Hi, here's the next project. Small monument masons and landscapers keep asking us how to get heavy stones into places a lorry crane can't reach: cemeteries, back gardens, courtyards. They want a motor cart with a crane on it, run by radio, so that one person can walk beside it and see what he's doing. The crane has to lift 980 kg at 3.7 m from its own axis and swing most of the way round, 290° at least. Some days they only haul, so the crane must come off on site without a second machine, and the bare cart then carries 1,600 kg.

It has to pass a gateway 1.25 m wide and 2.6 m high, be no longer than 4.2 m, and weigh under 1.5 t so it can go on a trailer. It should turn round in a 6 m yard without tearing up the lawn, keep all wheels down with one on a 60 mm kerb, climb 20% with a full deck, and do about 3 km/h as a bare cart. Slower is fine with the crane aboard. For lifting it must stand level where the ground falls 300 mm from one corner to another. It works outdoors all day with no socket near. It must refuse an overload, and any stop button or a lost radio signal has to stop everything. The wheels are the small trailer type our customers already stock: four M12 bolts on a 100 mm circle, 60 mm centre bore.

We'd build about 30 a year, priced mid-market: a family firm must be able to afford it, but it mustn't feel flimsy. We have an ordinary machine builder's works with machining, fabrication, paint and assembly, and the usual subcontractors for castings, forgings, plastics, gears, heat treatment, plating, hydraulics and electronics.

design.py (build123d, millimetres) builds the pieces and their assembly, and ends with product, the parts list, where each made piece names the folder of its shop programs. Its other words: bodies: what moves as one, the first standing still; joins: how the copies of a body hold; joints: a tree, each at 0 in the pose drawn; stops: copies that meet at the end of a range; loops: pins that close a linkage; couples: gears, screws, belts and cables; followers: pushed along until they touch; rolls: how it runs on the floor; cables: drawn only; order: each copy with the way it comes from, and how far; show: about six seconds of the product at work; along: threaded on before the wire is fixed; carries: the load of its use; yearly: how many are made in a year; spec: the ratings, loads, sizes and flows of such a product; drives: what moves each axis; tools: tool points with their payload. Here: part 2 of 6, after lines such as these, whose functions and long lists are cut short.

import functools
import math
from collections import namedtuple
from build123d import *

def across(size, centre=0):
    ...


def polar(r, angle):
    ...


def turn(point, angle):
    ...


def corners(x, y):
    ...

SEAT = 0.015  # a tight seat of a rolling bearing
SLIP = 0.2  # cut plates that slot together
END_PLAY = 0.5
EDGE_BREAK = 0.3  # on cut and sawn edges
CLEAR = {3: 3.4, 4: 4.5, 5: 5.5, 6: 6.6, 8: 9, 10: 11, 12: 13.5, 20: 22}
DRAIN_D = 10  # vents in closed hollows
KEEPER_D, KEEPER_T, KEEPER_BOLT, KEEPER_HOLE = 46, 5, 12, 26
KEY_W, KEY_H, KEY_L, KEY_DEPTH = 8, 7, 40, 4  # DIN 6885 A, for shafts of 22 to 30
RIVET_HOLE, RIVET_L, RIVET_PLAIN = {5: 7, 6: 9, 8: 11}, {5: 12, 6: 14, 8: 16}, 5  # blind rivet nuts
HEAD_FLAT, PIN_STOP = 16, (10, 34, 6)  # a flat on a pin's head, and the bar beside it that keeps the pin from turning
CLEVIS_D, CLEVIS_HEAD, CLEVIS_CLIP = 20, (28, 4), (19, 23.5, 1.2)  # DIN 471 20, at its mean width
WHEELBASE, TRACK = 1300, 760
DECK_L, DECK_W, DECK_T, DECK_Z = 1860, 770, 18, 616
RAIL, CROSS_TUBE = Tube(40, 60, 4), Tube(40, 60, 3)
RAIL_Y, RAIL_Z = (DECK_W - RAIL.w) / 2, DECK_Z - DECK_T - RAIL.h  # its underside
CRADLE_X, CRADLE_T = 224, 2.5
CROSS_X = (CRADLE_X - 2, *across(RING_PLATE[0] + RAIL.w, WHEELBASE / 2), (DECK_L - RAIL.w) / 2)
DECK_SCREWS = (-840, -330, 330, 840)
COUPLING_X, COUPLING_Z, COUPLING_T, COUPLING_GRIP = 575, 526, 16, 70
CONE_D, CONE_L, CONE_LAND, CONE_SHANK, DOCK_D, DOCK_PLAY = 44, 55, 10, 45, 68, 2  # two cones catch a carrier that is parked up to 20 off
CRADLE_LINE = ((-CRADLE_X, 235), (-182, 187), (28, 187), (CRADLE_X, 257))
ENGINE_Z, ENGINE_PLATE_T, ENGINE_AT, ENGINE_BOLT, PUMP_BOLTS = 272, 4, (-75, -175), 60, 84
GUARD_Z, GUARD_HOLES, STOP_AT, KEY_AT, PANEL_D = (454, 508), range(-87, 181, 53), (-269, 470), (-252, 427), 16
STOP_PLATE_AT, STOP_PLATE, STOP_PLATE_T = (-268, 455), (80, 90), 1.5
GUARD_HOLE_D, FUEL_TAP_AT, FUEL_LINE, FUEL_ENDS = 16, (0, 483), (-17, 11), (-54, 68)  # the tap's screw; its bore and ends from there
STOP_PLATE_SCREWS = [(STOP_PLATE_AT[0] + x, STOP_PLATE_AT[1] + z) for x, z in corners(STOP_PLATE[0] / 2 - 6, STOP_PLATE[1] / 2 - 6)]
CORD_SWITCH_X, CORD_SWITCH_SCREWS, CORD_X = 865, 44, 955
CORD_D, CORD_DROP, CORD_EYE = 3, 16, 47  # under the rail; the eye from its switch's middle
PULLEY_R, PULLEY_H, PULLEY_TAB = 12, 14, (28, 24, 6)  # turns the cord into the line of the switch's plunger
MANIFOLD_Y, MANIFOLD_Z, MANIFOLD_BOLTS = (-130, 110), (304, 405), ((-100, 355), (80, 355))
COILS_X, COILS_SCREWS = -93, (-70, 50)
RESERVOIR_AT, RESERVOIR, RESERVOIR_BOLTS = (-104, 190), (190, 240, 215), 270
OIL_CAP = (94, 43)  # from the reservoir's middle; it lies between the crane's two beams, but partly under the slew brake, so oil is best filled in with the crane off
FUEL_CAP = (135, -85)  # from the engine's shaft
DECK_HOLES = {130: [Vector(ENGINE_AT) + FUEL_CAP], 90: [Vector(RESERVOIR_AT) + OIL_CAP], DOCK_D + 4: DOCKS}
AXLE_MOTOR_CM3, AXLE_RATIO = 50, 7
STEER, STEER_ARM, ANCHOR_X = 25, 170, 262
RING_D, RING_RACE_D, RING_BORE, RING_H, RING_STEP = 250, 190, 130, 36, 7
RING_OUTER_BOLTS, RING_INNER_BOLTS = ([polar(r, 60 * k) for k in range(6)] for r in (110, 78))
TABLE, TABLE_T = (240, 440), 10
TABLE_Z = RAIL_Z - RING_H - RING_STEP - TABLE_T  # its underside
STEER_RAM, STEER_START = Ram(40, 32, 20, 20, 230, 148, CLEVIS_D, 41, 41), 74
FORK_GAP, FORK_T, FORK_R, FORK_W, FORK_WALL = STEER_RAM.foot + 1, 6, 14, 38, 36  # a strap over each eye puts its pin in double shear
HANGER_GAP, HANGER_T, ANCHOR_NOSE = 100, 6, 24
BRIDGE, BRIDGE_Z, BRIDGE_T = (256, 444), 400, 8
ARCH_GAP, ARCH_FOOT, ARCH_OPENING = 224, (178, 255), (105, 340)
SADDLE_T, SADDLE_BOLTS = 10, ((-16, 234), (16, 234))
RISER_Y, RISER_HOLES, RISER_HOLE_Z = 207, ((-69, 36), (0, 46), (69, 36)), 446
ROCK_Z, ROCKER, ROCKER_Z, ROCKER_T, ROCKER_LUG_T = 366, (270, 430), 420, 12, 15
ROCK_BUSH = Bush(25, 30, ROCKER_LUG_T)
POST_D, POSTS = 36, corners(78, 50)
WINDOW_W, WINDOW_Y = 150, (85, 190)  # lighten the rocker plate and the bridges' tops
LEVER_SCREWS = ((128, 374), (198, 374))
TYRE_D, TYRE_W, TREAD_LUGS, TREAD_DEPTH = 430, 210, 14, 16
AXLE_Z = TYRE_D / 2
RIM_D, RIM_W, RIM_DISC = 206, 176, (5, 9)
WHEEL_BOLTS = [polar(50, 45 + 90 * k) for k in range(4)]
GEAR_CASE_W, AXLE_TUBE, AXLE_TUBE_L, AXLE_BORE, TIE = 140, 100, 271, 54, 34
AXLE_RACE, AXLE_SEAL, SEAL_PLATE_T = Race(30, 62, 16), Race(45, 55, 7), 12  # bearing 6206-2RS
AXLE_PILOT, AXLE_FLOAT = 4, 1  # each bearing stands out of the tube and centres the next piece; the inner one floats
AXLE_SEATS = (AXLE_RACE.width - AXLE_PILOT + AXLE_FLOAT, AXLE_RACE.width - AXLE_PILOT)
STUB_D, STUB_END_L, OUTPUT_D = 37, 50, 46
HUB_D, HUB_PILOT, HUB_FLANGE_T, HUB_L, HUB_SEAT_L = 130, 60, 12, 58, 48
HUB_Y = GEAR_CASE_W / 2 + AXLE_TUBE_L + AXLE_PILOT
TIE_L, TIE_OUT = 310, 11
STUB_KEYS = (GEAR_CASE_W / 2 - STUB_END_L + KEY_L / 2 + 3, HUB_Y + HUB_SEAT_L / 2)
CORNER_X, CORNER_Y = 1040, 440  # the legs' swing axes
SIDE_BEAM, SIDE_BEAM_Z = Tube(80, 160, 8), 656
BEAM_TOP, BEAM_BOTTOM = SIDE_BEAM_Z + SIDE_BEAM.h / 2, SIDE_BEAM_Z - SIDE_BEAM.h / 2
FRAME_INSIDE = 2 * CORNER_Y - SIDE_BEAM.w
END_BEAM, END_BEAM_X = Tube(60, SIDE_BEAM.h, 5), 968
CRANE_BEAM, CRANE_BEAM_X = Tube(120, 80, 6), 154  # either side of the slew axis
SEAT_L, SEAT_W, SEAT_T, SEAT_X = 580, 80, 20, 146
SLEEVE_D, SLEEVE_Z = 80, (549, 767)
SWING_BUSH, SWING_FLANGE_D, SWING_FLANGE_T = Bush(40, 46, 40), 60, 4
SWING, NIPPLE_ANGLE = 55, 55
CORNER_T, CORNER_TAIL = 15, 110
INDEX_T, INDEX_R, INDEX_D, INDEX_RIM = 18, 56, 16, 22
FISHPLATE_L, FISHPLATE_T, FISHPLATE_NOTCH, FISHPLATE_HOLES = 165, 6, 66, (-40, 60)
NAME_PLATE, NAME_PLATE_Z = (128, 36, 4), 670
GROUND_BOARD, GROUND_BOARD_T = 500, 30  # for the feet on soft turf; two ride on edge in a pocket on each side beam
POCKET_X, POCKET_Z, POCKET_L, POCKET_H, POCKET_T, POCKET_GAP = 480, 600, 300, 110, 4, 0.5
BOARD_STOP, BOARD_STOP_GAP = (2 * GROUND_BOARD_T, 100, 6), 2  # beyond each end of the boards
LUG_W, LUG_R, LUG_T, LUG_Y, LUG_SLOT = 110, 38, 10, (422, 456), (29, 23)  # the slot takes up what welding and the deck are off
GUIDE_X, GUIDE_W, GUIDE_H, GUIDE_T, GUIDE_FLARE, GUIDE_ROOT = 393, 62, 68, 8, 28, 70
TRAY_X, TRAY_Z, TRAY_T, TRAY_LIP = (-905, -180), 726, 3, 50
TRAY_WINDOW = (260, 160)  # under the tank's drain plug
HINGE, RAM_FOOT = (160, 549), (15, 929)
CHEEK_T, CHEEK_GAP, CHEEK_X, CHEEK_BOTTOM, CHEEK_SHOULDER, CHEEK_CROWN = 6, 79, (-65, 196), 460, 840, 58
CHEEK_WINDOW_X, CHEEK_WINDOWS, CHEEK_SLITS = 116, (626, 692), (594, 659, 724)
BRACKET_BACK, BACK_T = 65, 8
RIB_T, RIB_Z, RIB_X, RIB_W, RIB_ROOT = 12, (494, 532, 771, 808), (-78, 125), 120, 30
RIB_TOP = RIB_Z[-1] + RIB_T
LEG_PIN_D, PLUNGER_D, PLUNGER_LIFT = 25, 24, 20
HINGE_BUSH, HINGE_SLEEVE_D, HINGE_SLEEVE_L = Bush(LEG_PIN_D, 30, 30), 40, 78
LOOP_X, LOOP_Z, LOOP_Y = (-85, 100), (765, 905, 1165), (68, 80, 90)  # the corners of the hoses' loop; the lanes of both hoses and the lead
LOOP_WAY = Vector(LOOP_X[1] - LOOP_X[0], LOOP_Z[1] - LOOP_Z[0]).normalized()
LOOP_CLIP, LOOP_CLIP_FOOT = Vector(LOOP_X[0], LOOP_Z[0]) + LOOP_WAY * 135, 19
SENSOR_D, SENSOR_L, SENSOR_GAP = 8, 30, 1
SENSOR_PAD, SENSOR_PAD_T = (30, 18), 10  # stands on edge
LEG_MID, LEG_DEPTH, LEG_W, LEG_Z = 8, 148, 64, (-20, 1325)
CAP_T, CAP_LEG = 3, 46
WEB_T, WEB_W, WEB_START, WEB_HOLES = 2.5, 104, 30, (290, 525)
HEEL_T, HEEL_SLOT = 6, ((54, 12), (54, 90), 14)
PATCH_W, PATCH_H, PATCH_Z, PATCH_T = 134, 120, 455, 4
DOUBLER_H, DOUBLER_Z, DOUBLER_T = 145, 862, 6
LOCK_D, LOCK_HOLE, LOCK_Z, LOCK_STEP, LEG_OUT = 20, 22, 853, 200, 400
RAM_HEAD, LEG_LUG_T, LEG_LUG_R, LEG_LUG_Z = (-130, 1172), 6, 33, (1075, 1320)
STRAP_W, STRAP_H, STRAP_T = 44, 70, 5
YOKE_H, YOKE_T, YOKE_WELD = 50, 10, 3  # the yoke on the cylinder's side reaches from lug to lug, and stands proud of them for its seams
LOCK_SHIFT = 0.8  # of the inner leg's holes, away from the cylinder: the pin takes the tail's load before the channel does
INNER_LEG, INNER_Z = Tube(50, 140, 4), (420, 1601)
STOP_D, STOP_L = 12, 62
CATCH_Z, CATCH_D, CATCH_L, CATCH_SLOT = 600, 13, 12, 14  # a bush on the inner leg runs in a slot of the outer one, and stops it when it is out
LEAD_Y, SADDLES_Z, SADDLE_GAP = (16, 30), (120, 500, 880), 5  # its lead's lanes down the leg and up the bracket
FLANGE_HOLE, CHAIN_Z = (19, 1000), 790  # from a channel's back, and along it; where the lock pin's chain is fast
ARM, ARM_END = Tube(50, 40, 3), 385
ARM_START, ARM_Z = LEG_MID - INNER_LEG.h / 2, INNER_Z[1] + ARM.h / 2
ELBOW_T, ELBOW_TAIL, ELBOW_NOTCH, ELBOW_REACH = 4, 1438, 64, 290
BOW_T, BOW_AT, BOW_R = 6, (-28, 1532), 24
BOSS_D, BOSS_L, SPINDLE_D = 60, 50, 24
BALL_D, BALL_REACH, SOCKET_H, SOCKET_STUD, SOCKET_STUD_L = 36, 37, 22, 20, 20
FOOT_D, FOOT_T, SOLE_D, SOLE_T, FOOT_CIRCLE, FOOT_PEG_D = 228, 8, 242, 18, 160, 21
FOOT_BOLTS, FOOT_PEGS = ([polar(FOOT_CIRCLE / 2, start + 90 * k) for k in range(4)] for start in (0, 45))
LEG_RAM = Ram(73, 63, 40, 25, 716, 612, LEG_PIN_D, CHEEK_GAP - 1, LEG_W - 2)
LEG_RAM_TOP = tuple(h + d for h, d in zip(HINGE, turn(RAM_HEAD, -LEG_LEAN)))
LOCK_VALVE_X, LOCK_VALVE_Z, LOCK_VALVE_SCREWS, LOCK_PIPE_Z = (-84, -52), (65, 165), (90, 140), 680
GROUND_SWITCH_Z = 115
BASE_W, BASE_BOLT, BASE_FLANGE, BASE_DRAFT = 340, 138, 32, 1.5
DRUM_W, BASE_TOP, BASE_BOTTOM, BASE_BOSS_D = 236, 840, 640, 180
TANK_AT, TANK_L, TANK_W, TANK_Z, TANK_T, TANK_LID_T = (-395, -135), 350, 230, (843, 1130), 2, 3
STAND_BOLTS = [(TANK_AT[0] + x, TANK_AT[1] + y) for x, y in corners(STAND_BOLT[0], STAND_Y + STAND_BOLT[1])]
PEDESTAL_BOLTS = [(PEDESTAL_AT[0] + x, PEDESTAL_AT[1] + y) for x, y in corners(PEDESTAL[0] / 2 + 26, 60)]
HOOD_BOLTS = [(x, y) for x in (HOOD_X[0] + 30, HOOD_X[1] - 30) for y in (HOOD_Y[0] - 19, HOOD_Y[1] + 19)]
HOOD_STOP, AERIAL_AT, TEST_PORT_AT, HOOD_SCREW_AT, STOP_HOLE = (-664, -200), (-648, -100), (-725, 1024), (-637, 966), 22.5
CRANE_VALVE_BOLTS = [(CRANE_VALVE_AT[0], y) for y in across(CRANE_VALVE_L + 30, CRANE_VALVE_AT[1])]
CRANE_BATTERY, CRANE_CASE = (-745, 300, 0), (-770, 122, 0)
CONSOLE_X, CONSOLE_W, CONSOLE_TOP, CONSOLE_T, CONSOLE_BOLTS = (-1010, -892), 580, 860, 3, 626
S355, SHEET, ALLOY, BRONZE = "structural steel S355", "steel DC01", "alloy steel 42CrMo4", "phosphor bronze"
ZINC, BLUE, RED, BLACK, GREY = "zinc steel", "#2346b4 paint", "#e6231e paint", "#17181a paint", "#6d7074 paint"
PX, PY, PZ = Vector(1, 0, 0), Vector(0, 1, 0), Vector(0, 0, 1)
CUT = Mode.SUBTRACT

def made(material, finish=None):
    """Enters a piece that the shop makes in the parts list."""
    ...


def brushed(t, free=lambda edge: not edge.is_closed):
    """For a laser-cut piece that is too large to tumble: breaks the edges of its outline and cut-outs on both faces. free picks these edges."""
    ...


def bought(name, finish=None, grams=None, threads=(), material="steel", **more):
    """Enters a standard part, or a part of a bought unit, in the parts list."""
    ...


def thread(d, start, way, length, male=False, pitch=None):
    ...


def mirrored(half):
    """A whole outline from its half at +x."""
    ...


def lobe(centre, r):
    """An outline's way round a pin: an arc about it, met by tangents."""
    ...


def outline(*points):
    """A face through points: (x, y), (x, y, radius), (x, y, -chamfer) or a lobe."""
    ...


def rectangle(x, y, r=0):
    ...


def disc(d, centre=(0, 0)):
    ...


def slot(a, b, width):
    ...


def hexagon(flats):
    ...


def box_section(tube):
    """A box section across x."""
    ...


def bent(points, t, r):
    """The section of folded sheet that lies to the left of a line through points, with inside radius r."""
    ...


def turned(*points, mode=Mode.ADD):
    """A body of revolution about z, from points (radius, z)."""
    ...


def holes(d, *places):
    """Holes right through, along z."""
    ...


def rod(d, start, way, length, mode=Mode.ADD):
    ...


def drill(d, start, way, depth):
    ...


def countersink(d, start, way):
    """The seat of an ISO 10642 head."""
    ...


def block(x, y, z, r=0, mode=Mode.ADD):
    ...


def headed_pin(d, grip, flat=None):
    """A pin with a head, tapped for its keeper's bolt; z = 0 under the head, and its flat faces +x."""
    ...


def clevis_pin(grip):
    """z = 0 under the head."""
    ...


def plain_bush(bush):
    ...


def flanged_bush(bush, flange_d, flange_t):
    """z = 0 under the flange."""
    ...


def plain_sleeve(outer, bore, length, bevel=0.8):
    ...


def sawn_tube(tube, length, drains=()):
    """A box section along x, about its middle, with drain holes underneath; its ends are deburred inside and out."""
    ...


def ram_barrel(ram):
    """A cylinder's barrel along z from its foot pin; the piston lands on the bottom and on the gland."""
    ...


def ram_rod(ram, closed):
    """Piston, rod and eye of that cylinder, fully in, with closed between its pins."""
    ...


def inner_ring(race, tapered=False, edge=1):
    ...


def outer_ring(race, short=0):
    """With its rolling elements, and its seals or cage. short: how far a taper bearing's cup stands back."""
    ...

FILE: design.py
@made(S355, ZINC)
@brushed(CRADLE_T)
def make_side_guard():
    with BuildPart() as guard:
        extrude(outline((-CRADLE_X, 400), *((*p, 9) for p in CRADLE_LINE), (CRADLE_X, ENGINE_Z), (-144, ENGINE_Z, 8), (10 - CRADLE_X, 400)), CRADLE_T)
    return guard.part


@made(S355, ZINC)
@brushed(CRADLE_T)
def make_guard_rail():
    low, high = GUARD_Z
    with BuildPart() as rail:
        extrude(outline((-312, 406, 8), (6 - CRADLE_X, 406, 3), (6 - CRADLE_X, low, 5), (CRADLE_X, low), (CRADLE_X, high), (-105, high, 8), (-130, 484, 8), (-175, 484, 8), (-205, 504, 8), (-312, 504, 8)), CRADLE_T)
        holes(GUARD_HOLE_D, *((x, (low + high) / 2) for x in GUARD_HOLES))
        holes(STOP_HOLE, STOP_AT)
        holes(PANEL_D + 0.5, KEY_AT)
        holes(4, *STOP_PLATE_SCREWS, FUEL_TAP_AT)
    return rail.part


@made(SHEET, ZINC)
def make_stop_plate():
    with BuildPart() as plate:
        extrude(rectangle(*map(across, STOP_PLATE, STOP_PLATE_AT), 4), STOP_PLATE_T)
        holes(STOP_HOLE, STOP_AT)
        holes(PANEL_D + 0.5, KEY_AT)
        holes(CLEAR[4], *STOP_PLATE_SCREWS)
    return plate.part


@made(S355, ZINC)
def make_steering_anchor():
    """x from the cylinder's pin."""
    back, half = CRADLE_X - ANCHOR_X, HANGER_GAP / 2 + HANGER_T + 8
    with BuildPart() as anchor:
        extrude(outline((back, -half), (ANCHOR_NOSE, -half, 6), (ANCHOR_NOSE, half, 6), (back, half)), TABLE_T)
        holes(CLEVIS_D, (0, 0))
    return anchor.part


@made(S355, ZINC)
def make_steering_hanger():
    """Two of them lead the cylinder's 10.5 kN from its anchor into two cross tubes."""
    low, top, nose = TABLE_Z + TABLE_T, RAIL_Z + RAIL.h - 6, ANCHOR_X + ANCHOR_NOSE - 6
    near, far = CROSS_X[0] + RAIL.w / 2, CROSS_X[1] - RAIL.w / 2
    with BuildPart() as hanger:
        extrude(outline((CRADLE_X, low), (nose, low), (nose + 14, RAIL_Z, 12), (far, top - 30), (far, top), (near, top), (near, RAIL_Z), (CRADLE_X, RAIL_Z)), HANGER_T)
    return hanger.part


@made(S355, ZINC)
def make_steering_fork():
    """Stands on z = 0, about its pin."""
    wall, top = FORK_WALL + FORK_T, FORK_GAP + FORK_T
    with BuildPart() as fork:
        extrude(Plane.YZ * bent([(wall, 0), (wall, top), (-FORK_W / 2, top)], FORK_T, FORK_R), FORK_W / 2, both=True)
        holes(CLEVIS_D, (0, 0))
    return fork.part


@made("plywood", "#3a3a3e paint")
def make_load_plate():
    with BuildPart() as plate:
        extrude(outline(*((x, y, -45) for x, y in corners(DECK_L / 2, DECK_W / 2))), DECK_T)
        for d, spots in DECK_HOLES.items():
            holes(d, *spots)
        for x in DECK_SCREWS:
            for y in across(2 * RAIL_Y):
                holes(CLEAR[6], (x, y))
                countersink(6, (x, y, DECK_T), -PZ)
    return plate.part


@bought("rope-pull safety switch, trips when pulled or slack, 2 NC, 12 V 10 A, IP67", "#24408f plastic", 260, material="zinc")
def make_cord_switch():
    """Hangs from z = 0. The collision cord leaves its eye along the plunger, and runs over two pulleys to the switch on the other rail."""
    with BuildPart() as switch:
        block(across(72), across(30), (-28, 0), 4)
        rod(8, (36, 0, -CORD_DROP), PX, CORD_EYE - 41)
        rod(14, (CORD_EYE, -2, -CORD_DROP), PY, 4)
        drill(7, (CORD_EYE, -2, -CORD_DROP), PY, 4)
        rod(16, (-36, 0, -14), -PX, 22)
        holes(CLEAR[5], *((x, 0) for x in across(CORD_SWITCH_SCREWS)))
    return switch.part


@made(S355, ZINC)
def make_pulley_tab():
    """Under a rail's end; x = 0 at its pulley."""
    reach, wide, t = PULLEY_TAB
    with BuildPart() as tab:
        extrude(slot((-reach, 0), (0, 0), wide), t)
        holes(6, (0, 0))
    return tab.part


@bought("corner pulley for a 3 mm cord, with sealed bearing and hub, 28 x 14", ZINC, 35)
def make_cord_pulley():
    """z = 0 on the end of its hub."""
    groove, root, rim = CORD_DROP - PULLEY_TAB[2], PULLEY_R - CORD_D / 2, PULLEY_R + 2
    low, high = across(CORD_D + 1, groove)
    with BuildPart() as pulley:
        turned((0, 0), (6, 0), (6, low - 1.5), (rim, low - 1.5), (rim, low), (root, low, 1.5), (root, high, 1.5), (rim, high), (rim, high + 1.5), (6, high + 1.5), (6, PULLEY_H), (0, PULLEY_H))
        holes(CLEAR[6], (0, 0))
    return pulley.part


# ---- Steering and axles

RING = "ball slewing ring 250 x 130 x 43, sealed"


@bought(RING, BLACK, 5400, [thread(10, (x, y, 0), -PZ, 20) for x, y in RING_OUTER_BOLTS])
def make_ring_outer():
    with BuildPart() as ring:
        turned((RING_RACE_D / 2, 0), (RING_D / 2, 0, -1), (RING_D / 2, -RING_H, -1), (RING_RACE_D / 2, -RING_H))
        for x, y in RING_OUTER_BOLTS:
            drill(10, (x, y, 0), -PZ, 20)
    return ring.part


@bought(RING, BLACK, 4000)
def make_ring_inner():
    with BuildPart() as ring:
        extrude(Pos(0, 0, -RING_STEP) * disc(RING_RACE_D - 0.1), -RING_H)
        holes(RING_BORE, (0, 0))
        holes(CLEAR[10], *RING_INNER_BOLTS)
    return ring.part


@made(S355, ZINC)
@brushed(TABLE_T)
def make_turntable():
    with BuildPart() as table:
        extrude(rectangle(across(TABLE[0]), across(TABLE[1]), 12), TABLE_T)
        holes(100, (0, 0))
        holes(10, *RING_INNER_BOLTS)
        holes(CLEVIS_D, (0, -STEER_ARM))
    return table.part


@made(S355, ZINC)
def make_riser():
    with BuildPart() as riser:
        extrude(outline(*mirrored([(96, BRIDGE_Z), (TABLE[0] / 2 - 6, TABLE_Z)])), BRIDGE_T)
        for x, d in RISER_HOLES:
            holes(d, (x, RISER_HOLE_Z))
        holes(10, *((x, TABLE_Z - 15) for x in (-92, -36, 36, 92)))
    return riser.part


@made(S355, ZINC)
def make_post():
    with BuildPart() as post:
        turned((0, 0), (POST_D / 2, 0, -1), (POST_D / 2, TABLE_Z - ROCKER_Z - ROCKER_T, -1), (0, TABLE_Z - ROCKER_Z - ROCKER_T))
        drill(12, (0, 0, 0), PZ, KEEPER_HOLE)
    return post.part


def windows(t):
    for side in (-1, 1):
        block(across(WINDOW_W), sorted(side * y for y in WINDOW_Y), (0, t), 20, CUT)


@made(S355, BLACK)
@brushed(ROCKER_T)
def make_rocker_plate():
    with BuildPart() as plate:
        extrude(rectangle(across(ROCKER[0]), across(ROCKER[1]), 30), ROCKER_T)
        holes(CLEAR[12], *POSTS)
        windows(ROCKER_T)
    return plate.part


@made(S355, BLACK)
def make_rocker_lug():
    with BuildPart() as lug:
        extrude(outline((-45, ROCKER_Z), lobe((0, ROCK_Z), 30), (45, ROCKER_Z)), ROCKER_LUG_T)
        holes(ROCK_BUSH.outer, (0, ROCK_Z))
    return lug.part


@bought("self-lubricating bush ISO 4379 25 x 30 x 15, graphite plugs", BRONZE, 26, material=BRONZE)
def make_rocker_bush():
    return plain_bush(ROCK_BUSH)


@made(ALLOY, ZINC)
def make_rocker_pin():
    return headed_pin(ROCK_BUSH.bore, ARCH_GAP + 2 * BRIDGE_T, HEAD_FLAT)


@made(S355, ZINC)
@brushed(BRIDGE_T)
def make_bridge_top():
    with BuildPart() as top:
        extrude(rectangle(across(BRIDGE[0]), across(BRIDGE[1]), 6), BRIDGE_T)
        for x in across(ARCH_GAP - ROCKER_LUG_T - 4):
            block(across(ROCKER_LUG_T + 4, x), across(100), (0, BRIDGE_T), 3, CUT)
        windows(BRIDGE_T)
    return top.part


@made(S355, ZINC)
@brushed(BRIDGE_T)
def make_arch():
    foot = AXLE_Z + AXLE_TUBE / 2 + SADDLE_T
    with BuildPart() as arch:
        extrude(outline(*mirrored([(*ARCH_OPENING, 20), (ARCH_FOOT[0], foot), (ARCH_FOOT[1], foot), (BRIDGE[1] / 2 - 4, BRIDGE_Z - BRIDGE_T)])), BRIDGE_T)
        holes(ROCK_BUSH.bore, (0, ROCK_Z))
        holes(26, (-62, ROCK_Z), (62, ROCK_Z))
        holes(46, (-163, 350), (163, 350))
        holes(6, *LEVER_SCREWS)
    return arch.part


@made(S355, ZINC)
def make_saddle():
    with BuildPart() as saddle:
        extrude(rectangle(across(BRIDGE[0]), (ARCH_FOOT[0] - 4, ARCH_FOOT[1] + 4), 6), SADDLE_T)
        holes(CLEAR[10], *SADDLE_BOLTS)
    return saddle.part


@bought("brake release lever with Bowden cable", RED, 300)
def make_brake_lever():
    (y0, z), (y1, _) = LEVER_SCREWS
    with BuildPart() as handle:
        extrude(rectangle((y0 - 9, y1 + 9), (z - 44, z + 9), 6), 3)
        rod(30, ((y0 + y1) / 2, z - 22, 3), PZ, 30)
        extrude(Pos(0, 0, 33) * slot(((y0 + y1) / 2, z - 22), (y1 + 36, z - 56), 22), 12)
        holes(CLEAR[6], *LEVER_SCREWS)
    return handle.part


STEER_CYLINDER = "double-acting hydraulic cylinder 32/20 x 148, 160 bar, self-lubricating bushes in its eyes"


@bought(STEER_CYLINDER, BLACK, 1300)
def make_steering_barrel():
    return ram_barrel(STEER_RAM)


@bought(STEER_CYLINDER, "chrome", 900)
def make_steering_rod():
    return ram_rod(STEER_RAM, WHEELBASE / 2 - ANCHOR_X - STEER_START)


@made(ALLOY, ZINC)
def make_steering_pin():
    return clevis_pin(TABLE_T + FORK_GAP + FORK_T)


AXLE_GEAR = f"hydraulic motor {AXLE_MOTOR_CM3} cm3 on a reducer gearbox {AXLE_RATIO}:1 with differential and spring brake, 700 N m"


@bought(AXLE_GEAR, BLACK, 27000, [thread(8, (x, side * GEAR_CASE_W / 2, z), -PY * side, 22) for side in (-1, 1) for x, z in corners(TIE, TIE)], "cast iron")
def make_axle_gear_case():
    """About the axle; the motor points to the middle of the carrier."""
    with BuildPart() as case:
        extrude(Plane.XZ * rectangle((-96, 96), (-100, 85), 45), GEAR_CASE_W / 2 - 14, both=True)
        extrude(Plane.XZ * rectangle((-104, 104), (-108, 93), 50), 9, both=True)
        extrude(Plane.XZ * rectangle(across(AXLE_TUBE + 12), across(AXLE_TUBE + 12), 14), GEAR_CASE_W / 2, both=True)
        rod(78, (-90, 0, 30), -PX, 105)
        for side in (-1, 1):
            face = side * GEAR_CASE_W / 2
            drill(OUTPUT_D + 0.1, (0, face, 0), -PY * side, STUB_END_L + 6)
            drill(AXLE_RACE.outer, (0, face, 0), -PY * side, AXLE_PILOT + AXLE_FLOAT)
            for x, z in corners(TIE, TIE):
                drill(8, (x, face, z), -PY * side, 22)
    return case.part


@bought(AXLE_GEAR, "steel", 300)
def make_axle_gear_output():
    with BuildPart() as output:
        extrude(Pos(0, 0, -AXLE_PILOT - AXLE_FLOAT) * disc(OUTPUT_D), -STUB_END_L)
        holes(AXLE_RACE.bore, (0, 0))
        block((0, AXLE_RACE.bore / 2 + KEY_H - KEY_DEPTH + 0.3), across(KEY_W), (-STUB_END_L - 5, 0), mode=CUT)
    return output.part


def axle_tube_section():
    half = AXLE_TUBE / 2
    ribs = [(half, -half, 6), (half, -25, 1), (37, -22, 3), (37, -8, 3), (half, -5, 1)]
    ribs += [(c[0], -c[1], c[2]) for c in reversed(ribs)]
    return outline(*mirrored(ribs)) - disc(AXLE_BORE) - [disc(CLEAR[8], c) for c in corners(TIE, TIE)]


@made("aluminium 6063-T6", BLACK)
def make_axle_tube():
    """A ribbed extrusion along z, y up."""
    with BuildPart() as tube:
        extrude(axle_tube_section(), AXLE_TUBE_L)
        drill(AXLE_RACE.outer, (0, 0, 0), PZ, AXLE_SEATS[0])
        drill(AXLE_RACE.outer, (0, 0, AXLE_TUBE_L), -PZ, AXLE_SEATS[1])
        for x, y in SADDLE_BOLTS:
            drill(10, (x, AXLE_TUBE / 2, y - GEAR_CASE_W / 2), -PY, 23)
    return tube.part


@made(ALLOY)
def make_stub_axle():
    """z from the middle of the axle."""
    seat, journal, inner, tip = (AXLE_RACE.bore - 0.04) / 2, (AXLE_RACE.bore + SEAT) / 2, GEAR_CASE_W / 2 - AXLE_PILOT, HUB_Y + HUB_SEAT_L - END_PLAY
    tail = GEAR_CASE_W / 2 - STUB_END_L
    with BuildPart() as stub:
        turned((0, tail), (seat, tail, -1), (seat, inner + 0.5), (journal, inner + 1), (journal, inner + AXLE_RACE.width), (STUB_D / 2, inner + AXLE_RACE.width),
               (STUB_D / 2, HUB_Y - AXLE_RACE.width), (journal, HUB_Y - AXLE_RACE.width), (journal, HUB_Y - 1), (seat, HUB_Y - 0.5), (seat, tip, -1), (0, tip))
        for z in STUB_KEYS:
            keyseat((AXLE_RACE.bore / 2 - KEY_DEPTH, 0, z), KEY_W, KEY_L)
        drill(KEEPER_BOLT, (0, 0, tip), -PZ, KEEPER_HOLE)
    return stub.part


@bought("parallel key DIN 6885 A 8 x 7 x 40", "steel", 17)
def make_axle_key():
    return parallel_key(KEY_W, KEY_H, KEY_L)


AXLE_BEARING = "ball bearing 6206-2RS, 30 x 62 x 16"


@bought(AXLE_BEARING, "steel", 70)
def make_axle_bearing_inner():
    return inner_ring(AXLE_RACE)


@bought(AXLE_BEARING, "steel", 130)
def make_axle_bearing_outer():
    return outer_ring(AXLE_RACE)


@bought("rotary shaft seal DIN 3760 45 x 55 x 7 NBR", "black rubber", 12, material="rubber NBR")
def make_axle_seal():
    return lip_seal(AXLE_SEAL)


@bought(f"ROD M8x{TIE_L}")
def make_tie_rod():
    with BuildPart() as tie:
        turned((0, -TIE_L), (4, -TIE_L, -0.6), (4, 0), (0, 0))
    return tie.part


@made(S355, BLACK)
def make_seal_plate():
    with BuildPart() as plate:
        extrude(rectangle(across(AXLE_TUBE), across(AXLE_TUBE), 6), SEAL_PLATE_T)
        holes(AXLE_SEAL.outer, (0, 0))
        drill(AXLE_RACE.outer, (0, 0, 0), PZ, AXLE_PILOT)
        holes(CLEAR[8], *corners(TIE, TIE))
    return plate.part


@made(ALLOY, ZINC)
def make_hub():
    """For wheels with four bolts on PCD 100."""
    bore, pilot, face = AXLE_RACE.bore / 2, (HUB_PILOT - 0.2) / 2, TRACK / 2 + RIM_DISC[0] - HUB_Y
    with BuildPart() as hub:
        turned((bore, 0, -0.5), (AXLE_SEAL.bore / 2, 0, -1), (AXLE_SEAL.bore / 2, face - HUB_FLANGE_T, 2), (HUB_D / 2, face - HUB_FLANGE_T, -1), (HUB_D / 2, face, -1), (pilot, face), (pilot, HUB_L, -1),
               (KEEPER_D / 2 + 1, HUB_L, -0.5), (KEEPER_D / 2 + 1, HUB_SEAT_L), (bore, HUB_SEAT_L))
        block((0, bore + KEY_H - KEY_DEPTH + 0.3), across(KEY_W), (0, HUB_SEAT_L), mode=CUT)
        holes(12, *WHEEL_BOLTS)
    return hub.part


WHEEL = "wheel 17 x 8.00-8, chevron tread, foam filled, 4 x 100, 650 kg"


@bought(WHEEL, "#b4b7bc paint", 3600)
def make_rim():
    seat, wide, (inner, outer) = RIM_D / 2, RIM_W / 2, RIM_DISC
    skin = [(seat - 15, 48), (seat, 60), (seat, wide), (seat + 11, wide), (seat + 11, wide + 6, 2), (seat - 3, wide + 6, 5), (seat - 3, 72, 2), (seat - 10, 70, 2), (seat - 10, 58, 2), (seat - 18, 55, 2)]
    with BuildPart() as rim:
        turned(*((c[0], -c[1], *c[2:]) for c in reversed(skin)), *skin, (seat - 18, outer, 8), (HUB_PILOT / 2, outer), (HUB_PILOT / 2, inner), (seat - 18, inner))
        holes(CLEAR[12], *WHEEL_BOLTS)
        rod(9, (0, seat - 17, 40), Vector(0, -1, 1).normalized(), 32)
    return rim.part


@bought(WHEEL, "#232426 rubber", 13500, material="rubber NR")
def make_tyre():
    seat, wide, r, half = RIM_D / 2, RIM_W / 2, TYRE_D / 2, TYRE_W / 2
    wall = [(seat, wide), (seat + 12, wide), (seat + 20, half - 4, 15), (seat + 55, half + 1, 70), (r - TREAD_DEPTH - 8, half - 7, 22), (r - TREAD_DEPTH, 30, 90)]
    crown = [(r - 30, half - 1), (r - 8, half - 3, -7), (r, 40)]
    lug = [(34, -10), (58, -4), (4, 62, 40), (-24, half + 2), (-48, half + 2), (-20, 58, 40)]
    with BuildPart() as tyre:
        for side in (-1, 1):
            planes = [Plane(polar(r - 45, angle), polar(1, angle + 90), polar(1, angle)) for angle in ((k + side / 4) * 360 / TREAD_LUGS for k in range(TREAD_LUGS))]
            extrude([plane * outline(*((c[0], c[1] * side, *c[2:]) for c in lug)) for plane in planes], 50)
        turned(*crown, *((c[0], -c[1], *c[2:]) for c in reversed(crown)), mode=Mode.INTERSECT)
        turned(*wall, *((c[0], -c[1], *c[2:]) for c in reversed(wall)))
    return tyre.part


# ---- The carrier's engine and hydraulics

CARRIER_ENGINE = "petrol engine 4 kW at 3600 rpm, upright shaft, pump mount, 12 V key starter and 10 A alternator"


@bought(CARRIER_ENGINE, "cast aluminium", 13000, [thread(8, (x, y, 0), PZ, 18) for x, y in [*corners(ENGINE_BOLT, ENGINE_BOLT), *((0, y) for y in across(PUMP_BOLTS))]], "aluminium")
def make_carrier_engine():
    with BuildPart() as engine:
        turned((0, 0), (98, 0), (104, 30), (96, 34), (96, 135), (0, 135))
        block((60, 240), across(84), (35, 125))
        for x in range(110, 226, 16):
            block((x, x + 6), across(130), (22, 130))
        rod(62, (43, -128, 6), PZ, 100)  # the starter
        rod(70, (43, -128, 106), PZ, 29)
        block((20, 66), (-128, -70), (106, 135))
        rod(34, (-40, -110, 8), PZ, 62)
        block((-52, -28), (-110, -80), (20, 60))
        for x, y in [*corners(ENGINE_BOLT, ENGINE_BOLT), *((0, y) for y in across(PUMP_BOLTS))]:
            drill(8, (x, y, 0), PZ, 18)
    return engine.part


@bought(CARRIER_ENGINE, "#b81c28 paint", 2600)
def make_carrier_engine_cowl():
    with BuildPart() as cowl:
        block((-122, 262), (-140, 135), (160, 236), 70)
        fillet(cowl.edges().group_by(Axis.Z)[-1], 22)
        rod(200, (0, 0, 236), PZ, 18)
        rod(216, (0, 0, 135), PZ, 25)
        rod(56, (*FUEL_CAP, 220), PZ, 38)
        block((-20, 78), (-160, -60), (135, 160), 30)
    return cowl.part


@bought(CARRIER_ENGINE, "bright steel", 1500)
def make_carrier_muffler():
    with BuildPart() as muffler:
        extrude(Plane.XZ.offset(95) * rectangle((112, 274), (4, 138), 16), 70)
        fillet(muffler.edges().group_by(Axis.Y)[0], 8)
        rod(30, (190, -65, 80), -PY, 32)
        drill(54, (204, -165, 102), PY, 3)
        drill(30, (204, -165, 102), PY, 45)
        for x in (134, 180, 226):
            for z in (18, 30, 42):
                block((x, x + 28), (-165, -161), (z, z + 5), mode=CUT)
        for x, z, d in ((144, 66, 28), (250, 80, 28), (256, 118, 14)):  # the shield's screws, each in its dimple
            drill(d, (x, -165, z), PY, 4)
            extrude(Plane.XZ.offset(161) * Pos(x, z) * hexagon(8), 4)
    return muffler.part


@bought(CARRIER_ENGINE, "red rubber", 10, material="rubber EPDM")
def make_starter_boot():
    with BuildPart() as boot:
        turned((0, 0), (12, 0), (12, 28, 6), (6, 40), (5, 56), (0, 56))
    return boot.part


@bought("fuel tap with line filter, for 6 mm hose", "white plastic", 45, material="PA6")
def make_fuel_tap():
    """About its screw."""
    (y, z), (inlet, outlet) = FUEL_LINE, FUEL_ENDS
    with BuildPart() as tap:
        extrude(outline((-9, y), (9, y), lobe((0, 0), 7)), 3)
        for d, start, end in ((10, inlet, outlet), (16, inlet, -32), (2 * z - 1, -16, 16), (20, 28, outlet)):
            rod(d, (start, y, z), PX, end - start)
        rod(9, (0, y, z), Vector(-1, -8, 0).normalized(), 48)
        holes(CLEAR[4], (0, 0))
    return tap.part


def gear_pump():
    # Its coupling and the engine's stub shaft lie inside the mount and aren't drawn
    with BuildPart() as pump:
        extrude(outline(lobe((0, -PUMP_BOLTS / 2), 11), lobe((0, 0), 42), lobe((0, PUMP_BOLTS / 2), 11), lobe((0, 0), 42)), 10)
        block(across(80), across(62), (10, 70), 12)
        holes(CLEAR[8], *((0, y) for y in across(PUMP_BOLTS)))
    return pump.part


@bought("gear pump 4.5 cm3, 15 L/min, 250 bar, with coupling", "cast aluminium", 2300, material="aluminium")
def make_carrier_pump():
    return gear_pump()


@bought("hydraulic reservoir 9 L with return filter and breather", "cast aluminium", 11000, material="aluminium")
def make_reservoir():
    long, wide, high = RESERVOIR
    with BuildPart() as reservoir:
        block(across(long), across(wide), (0, high), 16)
        block(across(40), across(RESERVOIR_BOLTS + 24), (0, 6), 6)
        rod(64, (*OIL_CAP, high - 95), PZ, 160)
        holes(CLEAR[8], *((0, y) for y in across(RESERVOIR_BOLTS)))
    return reservoir.part


@bought("hydraulic manifold with 130 bar relief, load-sensing bypass, flow divider, double counterbalance valve and brake shuttle valve", "#a88440 paint", 7500,
        [*(thread(8, (0, y, z), -PX, 18) for y, z in MANIFOLD_BOLTS), *(thread(6, (COILS_X, y, MANIFOLD_Z[1]), -PZ, 16) for y in COILS_SCREWS)], "aluminium")
def make_manifold():
    with BuildPart() as manifold:
        block((-120, 0), MANIFOLD_Y, MANIFOLD_Z, 3)
        for y, z in MANIFOLD_BOLTS:
            drill(8, (0, y, z), -PX, 18)
        for y in COILS_SCREWS:
            drill(6, (COILS_X, y, MANIFOLD_Z[1]), -PZ, 16)
        for x, z in ((-95, 322), (-24, 342)):
            extrude(Plane.XZ.offset(-MANIFOLD_Y[0]) * Pos(x, z) * hexagon(22), 8)
    return manifold.part


@bought("valve bank, dump, speed and three proportional 4/3 valves, 150 bar shock and suction valves on the steering ports, coils 12 V 1.5 A", "black plastic", 3600)
def make_manifold_coils():
    with BuildPart() as coils:
        block(across(46, COILS_X), (MANIFOLD_Y[0] + 4, MANIFOLD_Y[1] - 4), (MANIFOLD_Z[1], MANIFOLD_Z[1] + 26), 3)
        for y in range(MANIFOLD_Y[0] + 30, MANIFOLD_Y[1], 60):
            rod(42, (COILS_X, y, MANIFOLD_Z[1] + 26), PZ, 46)
        holes(CLEAR[6], *((COILS_X, y) for y in COILS_SCREWS))
    return coils.part


# ---- Crane frame


@made(S355, BLUE)
def make_side_beam():
    return sawn_tube(SIDE_BEAM, 2 * CORNER_X - SLEEVE_D, across(CORNER_X * 1.5))


@made(S355, BLUE)
def make_end_beam():
    with BuildPart() as beam:
        add(sawn_tube(END_BEAM, FRAME_INSIDE, across(FRAME_INSIDE / 2)))
        for x in across(CONSOLE_BOLTS):
            drill(RIVET_HOLE[8], (x, 0, END_BEAM.h / 2), -PZ, END_BEAM.wall)
    return beam.part


@made(S355, BLUE)
def make_crane_beam():
    with BuildPart() as beam:
        add(sawn_tube(CRANE_BEAM, FRAME_INSIDE, across(FRAME_INSIDE * 0.75)))
        for x in across(2 * BASE_BOLT):
            drill(CLEAR[20], (x, CRANE_BEAM_X - BASE_BOLT, CRANE_BEAM.h / 2), -PZ, CRANE_BEAM.wall)
    return beam.part


@made(S355, BLUE)
def make_crane_seat():
    with BuildPart() as seat:
        extrude(rectangle(across(SEAT_W), across(SEAT_L)), SEAT_T)
        chamfer(seat.faces().filter_by(Axis.Y).edges(), EDGE_BREAK)
        holes(20, *((BASE_BOLT - SEAT_X, y) for y in across(2 * BASE_BOLT)))
    return seat.part


@made(S355, BLUE)
def make_corner_sleeve():
    length = SLEEVE_Z[1] - SLEEVE_Z[0]
    with BuildPart() as sleeve:
        add(plain_sleeve(SLEEVE_D, SWING_BUSH.outer, length))
        drill(8, (SLEEVE_D / 2, 0, length / 2), -PX, SLEEVE_D / 2)
    return sleeve.part

@made(S355, BLUE)
def make_corner_plate():
    """Ties the sleeve to both beams. Its two horns stop the bracket."""
    horn = [(BRACKET_BACK - 0.1, -35, 3), (BRACKET_BACK - 0.1, -15)]
    other = [(*turn((c[0], -c[1]), SWING), *c[2:]) for c in reversed(horn)]
    with BuildPart() as plate:
        extrude(outline(*horn, (*polar(60, SWING / 2), 30), *other, (-30, 58, 30), (-CORNER_TAIL, 28, 8), (-CORNER_TAIL, -64, 15), (-45, -64, 25), (25, -58, 30)), CORNER_T)
        holes(SLEEVE_D + 2 * SLIP, (0, 0))
    return plate.part


@made(S355, BLUE)
def make_index_sector():
    """Takes the index pin close under the bracket's rib, stowed and spread."""
    with BuildPart() as sector:
        extrude(disc(2 * (INDEX_R + INDEX_RIM)), INDEX_T)
        extrude(outline((0, 0), *(polar(3 * INDEX_R, angle) for angle in across(SWING + 2 * INDEX_RIM, 180 + SWING / 2))), INDEX_T, mode=Mode.INTERSECT)
        holes(SLEEVE_D + 2 * SLIP, (0, 0))
        holes(INDEX_D + 0.5, polar(INDEX_R, 180), polar(INDEX_R, 180 + SWING))
        drill(SENSOR_D, (*polar(INDEX_R, 180 + SWING), INDEX_T / 2), Vector(polar(1, 180 + SWING)), INDEX_RIM)
    return sector.part


@made(S355, BLUE)
def make_fishplate():
    half = SIDE_BEAM.h / 2 - 2
    with BuildPart() as plate:
        extrude(outline((0, -half, 3), (0, half, 3), (-FISHPLATE_L, half, 3), (-FISHPLATE_L, half - 12, 5), (FISHPLATE_NOTCH - FISHPLATE_L, 0, 8), (-FISHPLATE_L, 12 - half, 5), (-FISHPLATE_L, -half, 3)), FISHPLATE_T)
        holes(10, *((FISHPLATE_HOLES[0], y) for y in across(2 * FISHPLATE_HOLES[1])))
    return plate.part


@made(S355, BLUE)
def make_name_plate():
    with BuildPart() as plate:
        extrude(rectangle(across(NAME_PLATE[0]), across(NAME_PLATE[1]), 6), NAME_PLATE[2])
    return plate.part


@made(S355, BLUE)
def make_board_pocket():
    """Holds two boards on edge; y = 0 on the beam's outer face, z = 0 at its underside."""
    out = 2 * GROUND_BOARD_T + 4 * POCKET_GAP + POCKET_T
    with BuildPart() as pocket:
        extrude(Plane.YZ * bent([(0, 0), (out, 0), (out, POCKET_H)], POCKET_T, POCKET_T), POCKET_L / 2, both=True)
        fillet(pocket.edges().filter_by(lambda edge: abs(edge.length - POCKET_T) < 0.01 and edge.center().Z > POCKET_H / 2), 12)
    return pocket.part


@made(S355, BLUE)
def make_board_stop():
    """Keeps two boards from sliding out of their pocket; x = 0 on the beam's outer face."""
    out, high, t = BOARD_STOP
    with BuildPart() as stop:
        extrude(outline((0, -high / 2), (out, -high / 2, 12), (out, high / 2, 12), (0, high / 2)), t / 2, both=True)
    return stop.part


@made("plywood", "#26211f paint")
def make_ground_board():
    """Birch; lies under a foot on soft turf, and is carried by its slot."""
    with BuildPart() as board:
        extrude(rectangle(across(GROUND_BOARD), (0, GROUND_BOARD), 20), GROUND_BOARD_T)
        chamfer(board.faces().filter_by(Axis.Z).edges(), 5)
        extrude(slot(*((x, GROUND_BOARD - 50) for x in across(80)), 32), GROUND_BOARD_T, mode=CUT)
    return board.part


@made(S355, BLUE)
def make_coupling_lug():
    with BuildPart() as lug:
        extrude(outline((-LUG_W / 2, BEAM_BOTTOM - COUPLING_Z), lobe((0, 0), LUG_R), (LUG_W / 2, BEAM_BOTTOM - COUPLING_Z)), LUG_T)
        extrude(slot(*((x, 0) for x in across(LUG_SLOT[0] - LUG_SLOT[1])), LUG_SLOT[1]), LUG_T, mode=CUT)
    return lug.part


@made(S355, BLUE)
def make_guide_tab():
    """Flares out under the beam, and leads the frame down over the deck's edge; y = 0 on the beam's inner face, z = 0 at its underside."""
    with BuildPart() as tab:
        extrude(Plane.YZ * bent([(-GUIDE_T, GUIDE_ROOT), (-GUIDE_T, 0), (GUIDE_FLARE - GUIDE_T, -GUIDE_H)], GUIDE_T, 18), GUIDE_W / 2, both=True)
        fillet(tab.edges().filter_by(lambda edge: abs(edge.length - GUIDE_T) < 0.01 and edge.center().Z < -GUIDE_H / 2), 12)
    return tab.part


@made(S355, BLUE)
def make_dock_cone():
    """Its shank is welded to the face of a crane beam. It centres the frame on the carrier, lengthwise and across."""
    with BuildPart() as cone:
        turned((0, -CONE_SHANK), (CONE_D / 2, -CONE_SHANK, -1), (CONE_D / 2, CONE_LAND), (2, CONE_L), (0, CONE_L))
    return cone.part


@made(S355, BLUE)
@brushed(TRAY_T)
def make_tray():
    """The floor of the power pack."""
    x0, x1 = TRAY_X
    with BuildPart() as tray:
        extrude(Plane.XZ * bent([(x1, -TRAY_LIP), (x1, 0), (x0, 0), (x0, -TRAY_LIP)], TRAY_T, 6), FRAME_INSIDE / 2, both=True)
        holes(RIVET_HOLE[8], *STAND_BOLTS, *PEDESTAL_BOLTS, *HOOD_BOLTS, *CRANE_VALVE_BOLTS)
        holes(RIVET_HOLE[6], *case_bolts(CRANE_CASE), *strap_bolts(CRANE_BATTERY))
        block(*map(across, TRAY_WINDOW, TANK_AT), (-TRAY_T, 0), 20, CUT)
    return tray.part


@made(BRONZE)
def make_swing_bush():
    return flanged_bush(SWING_BUSH, SWING_FLANGE_D, SWING_FLANGE_T)


@bought("grease nipple DIN 71412 M8", "brass", 6, [thread(8, (0, 0, 0), -PZ, 8, male=True)])
def make_grease_nipple():
    with BuildPart() as nipple:
        extrude(hexagon(9), 4)
        turned((0, -8), (4, -8), (4, 0), (2, 0), (2, 7), (3.2, 8.5, 1), (2, 11), (0, 11))
    return nipple.part


# ---- Legs


@made(S355, ZINC)
@brushed(CHEEK_T, lambda edge: not edge.is_closed or edge.radius > LEG_PIN_D / 2)
def make_cheek():
    inner, outer = CHEEK_X
    low, high = RIB_Z[1] + RIB_T, RIB_Z[2]
    with BuildPart() as cheek:
        extrude(outline((inner, CHEEK_BOTTOM, 15), (outer, CHEEK_BOTTOM, 25), (outer, CHEEK_SHOULDER, 50), lobe(RAM_FOOT, CHEEK_CROWN), (inner, RAM_FOOT[1] - 10, 40)), CHEEK_T)
        block((inner, BRACKET_BACK), (low, high), (0, CHEEK_T), mode=CUT)
        for z in RIB_Z:
            block((inner, RIB_ROOT), across(RIB_T + SLIP, z + RIB_T / 2), (0, CHEEK_T), mode=CUT)
        holes(LEG_PIN_D, HINGE, RAM_FOOT)
        holes(6, LOOP_CLIP + PZ.cross(LOOP_WAY) * LOOP_CLIP_FOOT)
        holes(34, *((CHEEK_WINDOW_X, z) for z in CHEEK_WINDOWS))
        for z in CHEEK_SLITS:
            extrude(slot((CHEEK_WINDOW_X - 9, z), (CHEEK_WINDOW_X + 9, z), 8), CHEEK_T, mode=CUT)
    return cheek.part


@made(S355, ZINC)
@brushed(BACK_T)
def make_bracket_back():
    with BuildPart() as back:
        extrude(rectangle(across(CHEEK_GAP), (RIB_Z[0], RIB_TOP)), BACK_T)
    return back.part


def bracket_rib(index_hole):
    with BuildPart() as rib:
        extrude(rectangle(RIB_X, across(RIB_W), 8), RIB_T)
        block((BRACKET_BACK, RIB_X[1]), across(CHEEK_GAP), (0, RIB_T), mode=CUT)
        for y in across(CHEEK_GAP + CHEEK_T):
            block((RIB_ROOT, RIB_X[1]), across(CHEEK_T + SLIP, y), (0, RIB_T), mode=CUT)
        holes(SWING_BUSH.bore, (0, 0))
        holes(index_hole, (-INDEX_R, 0))
    return rib.part


@made(S355, ZINC)
def make_rib():
    return bracket_rib(INDEX_D + 0.5)


@made(S355, ZINC)
def make_top_rib():
    return bracket_rib(PLUNGER_D)


@made(ALLOY, ZINC)
def make_swing_pin():
    return headed_pin(SWING_BUSH.bore, RIB_TOP - RIB_Z[0])


@made(ALLOY, ZINC)
def make_bracket_pin():
    return headed_pin(LEG_PIN_D, CHEEK_GAP + 2 * CHEEK_T, HEAD_FLAT)


@made(ALLOY, ZINC)
def make_lug_pin():
    return headed_pin(LEG_PIN_D, LEG_W + 2 * LEG_LUG_T, HEAD_FLAT)


@made(S355, ZINC)
@brushed(CAP_T)
def make_leg_channel():
    half = LEG_W / 2
    with BuildPart() as channel:
        extrude(Pos(0, 0, LEG_Z[0]) * bent([(CAP_LEG, half), (0, half), (0, -half), (CAP_LEG, -half)], CAP_T, 8), LEG_Z[1] - LEG_Z[0])
        drill(6, (FLANGE_HOLE[0], -half, FLANGE_HOLE[1]), PY, LEG_W)
    return channel.part


@made(S355, ZINC)
@brushed(CAP_T)
def make_catch_channel():
    """The channel on the cylinder's side."""
    with BuildPart() as channel:
        add(make_leg_channel.blank())
        extrude(Plane.YZ * slot((0, CATCH_Z - 2), (0, CATCH_Z + LEG_OUT - (CATCH_SLOT - CATCH_D) / 2), CATCH_SLOT), CAP_T, mode=CUT)
    return channel.part


def sensor_pad():
    """Is welded on along y = 0."""
    long, high = SENSOR_PAD
    with BuildPart() as pad:
        extrude(outline(*mirrored([(long / 2, 0), (long / 2, high, 6)])), SENSOR_PAD_T)
        holes(SENSOR_D, (0, high / 2))
    return pad.part


@made(S355, ZINC)
def make_sensor_pad():
    return sensor_pad()


@bought("steel spacer bush 13 x 8.4 x 12", ZINC, 7)
def make_catch_bush():
    with BuildPart() as bush:
        turned((4.2, 0), (CATCH_D / 2, 0, -0.3), (CATCH_D / 2, CATCH_L, -0.3), (4.2, CATCH_L))
    return bush.part


@bought("weld-on cable saddle, 5 mm", ZINC, 2.7)
def make_cable_saddle():
    """The lead runs along x."""
    with BuildPart() as saddle:
        extrude(Plane.YZ * hat(across(SADDLE_GAP + 3), 0, SADDLE_GAP + 1.5, 3.5, 1.5, 0.5), 5, both=True)
    return saddle.part


@made(S355, ZINC)
@brushed(WEB_T)
def make_leg_web():
    with BuildPart() as web:
        extrude(rectangle(across(WEB_W, LEG_MID), (WEB_START, LEG_Z[1])), WEB_T)
        holes(LOCK_D + 0.5, (LEG_MID, LOCK_Z))
        holes(STOP_D + SLIP, (LEG_MID, INNER_Z[0] - STOP_D / 2))
        holes(DRAIN_D, *((LEG_MID, z) for z in WEB_HOLES))
    return web.part


@made(S355, ZINC)
def make_leg_stop():
    with BuildPart() as bar:
        extrude(disc(STOP_D), STOP_L / 2, both=True)
    return bar.part


@made(S355, ZINC)
def make_heel_plate():
    inner, outer = across(PATCH_W, LEG_MID)
    with BuildPart() as plate:
        extrude(outline((inner, -18, 10), (-30, -47, 20), (38, -47, 20), (outer, -14, 10), (outer, 112, 8), (38, 185, 6), (-22, 185, 6), (inner, 112, 8)), HEEL_T)
        holes(HINGE_SLEEVE_D + SLIP, (0, 0))
        extrude(slot(*HEEL_SLOT), HEEL_T, mode=CUT)
    return plate.part


@made(S355, ZINC)
def make_hinge_sleeve():
    return plain_sleeve(HINGE_SLEEVE_D, HINGE_BUSH.outer, HINGE_SLEEVE_L)


@bought("self-lubricating bush ISO 4379 25 x 30 x 30, graphite plugs", BRONZE, 52, material=BRONZE)
def make_hinge_bush():
    return plain_bush(HINGE_BUSH)


@made(S355, ZINC)
def make_leg_patch():
    with BuildPart() as patch:
        extrude(rectangle(across(PATCH_W, LEG_MID), across(PATCH_H, PATCH_Z), 12), PATCH_T)
    return patch.part


@made(S355, ZINC)
def make_lock_doubler():
    with BuildPart() as doubler:
        extrude(rectangle(across(PATCH_W, LEG_MID), across(DOUBLER_H, DOUBLER_Z), 18), DOUBLER_T)
        holes(LOCK_D + 0.5, (LEG_MID, LOCK_Z))
    return doubler.part


@made(S355, ZINC)
def make_leg_lug():
    (inner, outer), (low, high), yoke = across(PATCH_W, LEG_MID), LEG_LUG_Z, LEG_MID - LEG_DEPTH / 2 - YOKE_T + YOKE_WELD
    with BuildPart() as lug:
        extrude(outline((outer, low, 14), (outer, high, 14), (yoke, high, 5), (yoke, high - 58, 30), lobe(RAM_HEAD, LEG_LUG_R), (inner - 10, low + 32, 20), (inner, low, 12)), LEG_LUG_T)
        holes(LEG_PIN_D, RAM_HEAD)
    return lug.part


@made(S355, ZINC)
def make_mouth_strap():
    with BuildPart() as strap:
        extrude(rectangle(across(STRAP_W), across(STRAP_H), 5), STRAP_T)
    return strap.part


@made(S355, ZINC)
def make_mouth_yoke():
    """Backs the channel where the inner leg bears on it. Its two seams fill the channel's rounded corners, and both lugs are welded to its edges."""
    with BuildPart() as yoke:
        extrude(rectangle(across(LEG_W), (-YOKE_H, 0), 2), YOKE_T)
    return yoke.part


@made(S355, ZINC)
def make_inner_leg():
    """Along x from its tail."""
    with BuildPart() as leg:
        extrude(box_section(INNER_LEG), INNER_Z[1] - INNER_Z[0])
        for out in range(0, LEG_OUT + 1, LOCK_STEP):
            drill(LOCK_HOLE, (LOCK_Z - INNER_Z[0] - out, -INNER_LEG.w / 2, LOCK_SHIFT), PY, INNER_LEG.w)
        drill(RIVET_HOLE[8], (CATCH_Z - INNER_Z[0], 0, -INNER_LEG.h / 2), PZ, INNER_LEG.wall)
    return leg.part


@made(S355, ZINC)
def make_foot_arm():
    return sawn_tube(ARM, ARM_END - ARM_START)


@made(S355, ZINC)
@brushed(ELBOW_T)
def make_elbow_plate():
    (inner, outer), (low, high) = across(INNER_LEG.h - 6, LEG_MID), across(ARM.h - 6, ARM_Z)
    with BuildPart() as plate:
        extrude(outline((inner, ELBOW_TAIL), (inner + 12, ELBOW_TAIL), (LEG_MID, ELBOW_TAIL + ELBOW_NOTCH, 5), (outer - 12, ELBOW_TAIL), (outer, ELBOW_TAIL), (outer, low, 6),
                        (ELBOW_REACH, low), (ELBOW_REACH, low + 6), (ELBOW_REACH - 32, ARM_Z, 3), (ELBOW_REACH, high - 6), (ELBOW_REACH, high), (inner, high, 4)), ELBOW_T)
    return plate.part


@made(S355, ZINC)
def make_bow():
    """The eye by which the inner leg is pulled out; x = 0 on the leg."""
    x, z = BOW_AT
    with BuildPart() as bow:
        extrude(outline((0, z + 66), (-6, z + 66), lobe(BOW_AT, BOW_R), (0, z - 20)), BOW_T)
        extrude(outline((-7, z + 46, 1), lobe(BOW_AT, BOW_R - 7), (-7, z - 12, 4)), BOW_T, mode=CUT)
    return bow.part


@made(S355, ZINC)
def make_spindle_boss():
    with BuildPart() as boss:
        turned((0, 0), (BOSS_D / 2, 0, -1), (BOSS_D / 2, BOSS_L, -3), (0, BOSS_L))
        holes(SPINDLE_D, (0, 0))
    return boss.part


BALL_JOINT = "axial ball joint, M24 spindle, 60 kN"


@bought(BALL_JOINT, ZINC, 430, [thread(SPINDLE_D, (0, 0, -BALL_REACH), -PZ, 45, male=True)])
def make_foot_spindle():
    with BuildPart() as spindle:
        Sphere(BALL_D / 2)
        rod(16, (0, 0, 0), -PZ, BALL_REACH)
        extrude(Pos(0, 0, -BALL_REACH) * hexagon(30), 8)
        rod(SPINDLE_D, (0, 0, -BALL_REACH), -PZ, 45)
    return spindle.part


@bought(BALL_JOINT, ZINC, 260, [thread(SOCKET_STUD, (0, 0, SOCKET_H), PZ, SOCKET_STUD_L, male=True, pitch=1.5)])
def make_foot_socket():
    with BuildPart() as socket:
        extrude(Pos(0, 0, -6) * hexagon(46), SOCKET_H + 6)
        rod(SOCKET_STUD, (0, 0, SOCKET_H), PZ, SOCKET_STUD_L)
        Sphere(BALL_D / 2 + 0.05, mode=CUT)
    return socket.part


@made(S355, ZINC)
def make_foot_plate():
    with BuildPart() as plate:
        extrude(disc(FOOT_D), FOOT_T)
        holes(SOCKET_STUD, (0, 0))
        holes(CLEAR[8], *FOOT_BOLTS)
        holes(FOOT_PEG_D, *FOOT_PEGS)
    return plate.part


@made("plywood", "#26211f paint")
def make_sole():
    with BuildPart() as sole:
        extrude(disc(SOLE_D), SOLE_T)
        holes(CLEAR[8], *FOOT_BOLTS)
        holes(FOOT_PEG_D, *FOOT_PEGS)
        holes(44, (0, 0))
        for x, y in FOOT_BOLTS:
            countersink(8, (x, y, SOLE_T), -PZ)
    return sole.part


# Over a leg, 980 kg at full reach put 69 kN and 221 bar on its cylinder, the most that the limiter allows 88 kN and 282 bar, and 125% of that 333 bar; it buckles at 235 kN
LEG_CYLINDER = "double-acting hydraulic cylinder 63/40 x 612, 350 bar, self-lubricating bushes in its eyes"


@bought(LEG_CYLINDER, BLACK, 7300, [thread(6, (LOCK_VALVE_X[1], 0, z), PX, 12) for z in LOCK_VALVE_SCREWS])
def make_leg_barrel():
    pad = LOCK_VALVE_X[1]
    with BuildPart() as barrel:
        add(ram_barrel(LEG_RAM))
        block((pad, -LEG_RAM.bore / 2 - 1), across(28), LOCK_VALVE_Z)
        rod(20, (pad, 0, LOCK_PIPE_Z), PX, -pad - LEG_RAM.bore / 2 - 1)
        for z in LOCK_VALVE_SCREWS:
            drill(6, (pad, 0, z), PX, 12)
    return barrel.part


@bought(LEG_CYLINDER, "chrome", 7800)
def make_leg_rod():
    return ram_rod(LEG_RAM, math.dist(RAM_FOOT, LEG_RAM_TOP))


@bought("double pilot-operated check valve, 350 bar, with thermal relief at 350 bar and pipe", ZINC, 1000, [thread(10, (LOCK_VALVE_X[0], 0, GROUND_SWITCH_Z), PX, 12, pitch=1)])
def make_lock_valve():
    middle, top = sum(LOCK_VALVE_X) / 2, LOCK_VALVE_Z[1]
    with BuildPart() as valve:
        block(LOCK_VALVE_X, across(46), LOCK_VALVE_Z, 3)
        rod(10, (middle, 0, top), PZ, LOCK_PIPE_Z - top)
        rod(20, (LOCK_VALVE_X[1], 0, LOCK_PIPE_Z), -PX, 26)
        for z in (top, LOCK_PIPE_Z - 24):
            extrude(Pos(middle, 0, z) * hexagon(17), 18)
        for z in LOCK_VALVE_SCREWS:
            drill(CLEAR[6], (LOCK_VALVE_X[0], 0, z), PX, 40)
        drill(10, (LOCK_VALVE_X[0], 0, GROUND_SWITCH_Z), PX, 12)
    return valve.part


@bought("pressure switch M10 x 1, closes at 10 bar, bears 600 bar, 12 V 2 A, IP67", ZINC, 60, [thread(10, (0, 0, 0), -PZ, 9, male=True, pitch=1)])
def make_ground_switch():
    """Closes when the foot bears on the ground."""
    with BuildPart() as switch:
        extrude(hexagon(19), 10)
        turned((0, -9), (5, -9, -0.6), (5, 0), (8, 0), (8, 20, -2), (0, 20))
    return switch.part


@bought("inductive proximity switch M8 x 1, PNP, normally open, 6 to 36 V 0.01 A, range 3 mm, IP67", "chrome", 15, [thread(SENSOR_D, (0, 0, 0), PZ, SENSOR_L - 6, male=True, pitch=1)])
def make_leg_sensor():
    """z = 0 on the face that senses. Each is on only while it sees steel in the safe place."""
    with BuildPart() as sensor:
        turned((0, 0), (SENSOR_D / 2, 0, -0.5), (SENSOR_D / 2, SENSOR_L, -1), (0, SENSOR_L))
    return sensor.part


@bought("clamp for two hoses of 11 mm and a lead", ZINC, 30)
def make_loop_clamp():
    """The hoses run along x."""
    lanes = [(0, y - CHEEK_GAP / 2 - CHEEK_T) for y in LOOP_Y[::2]]
    with BuildPart() as clamp:
        block(across(16), (-8, LOOP_CLIP_FOOT + 8), (0, 3))
        extrude(Plane.YZ * slot((0, 10), lanes[1], 18), 8, both=True)
        extrude(Plane.YZ * slot(*lanes, 14), 8, both=True, mode=CUT)
        holes(CLEAR[6], (0, LOOP_CLIP_FOOT))
    return clamp.part


@bought("ball lock pin 20 x 80 with tapered nose and bow handle", ZINC, 290)
def make_lock_pin():
    with BuildPart() as pin:
        turned((0, -94), (LOCK_D / 2 - 4, -94), (LOCK_D / 2, -80), (LOCK_D / 2, 0), (15, 0), (15, 16, -2), (0, 16))
        extrude(Pos(0, 0, 6) * rectangle((-22, 22), (-10, 48), 14), 6)
        extrude(Pos(0, 0, 6) * rectangle((-16, 16), (17, 42), 8), 6, mode=CUT)
    return pin.part


PLUNGER = "spring indexing plunger M24 x 2, pin 16, stroke 20"


@bought(PLUNGER, ZINC, 70, [thread(PLUNGER_D, (0, 0, 0), -PZ, RIB_T, male=True, pitch=2)])
def make_plunger_guide():
    with BuildPart() as guide:
        extrude(hexagon(27), 10)
        rod(PLUNGER_D, (0, 0, 0), -PZ, RIB_T)
        holes(INDEX_D + 0.1, (0, 0))
    return guide.part


@bought(PLUNGER, "black plastic", 140)
def make_index_pin():
    tip = BEAM_TOP + CORNER_T + 2 - RIB_TOP
    with BuildPart() as pin:
        turned((0, tip), (INDEX_D / 2, tip, -1.5), (INDEX_D / 2, 10), (11, 10), (11, 16), (16, 20), (16, 26, 3), (0, 26))
    return pin.part


# ---- Slew base


def drum_outline():
    return outline(*((*polar(DRUM_W / 2 / math.cos(math.pi / 8), 22.5 + 45 * k), 30) for k in range(8)))
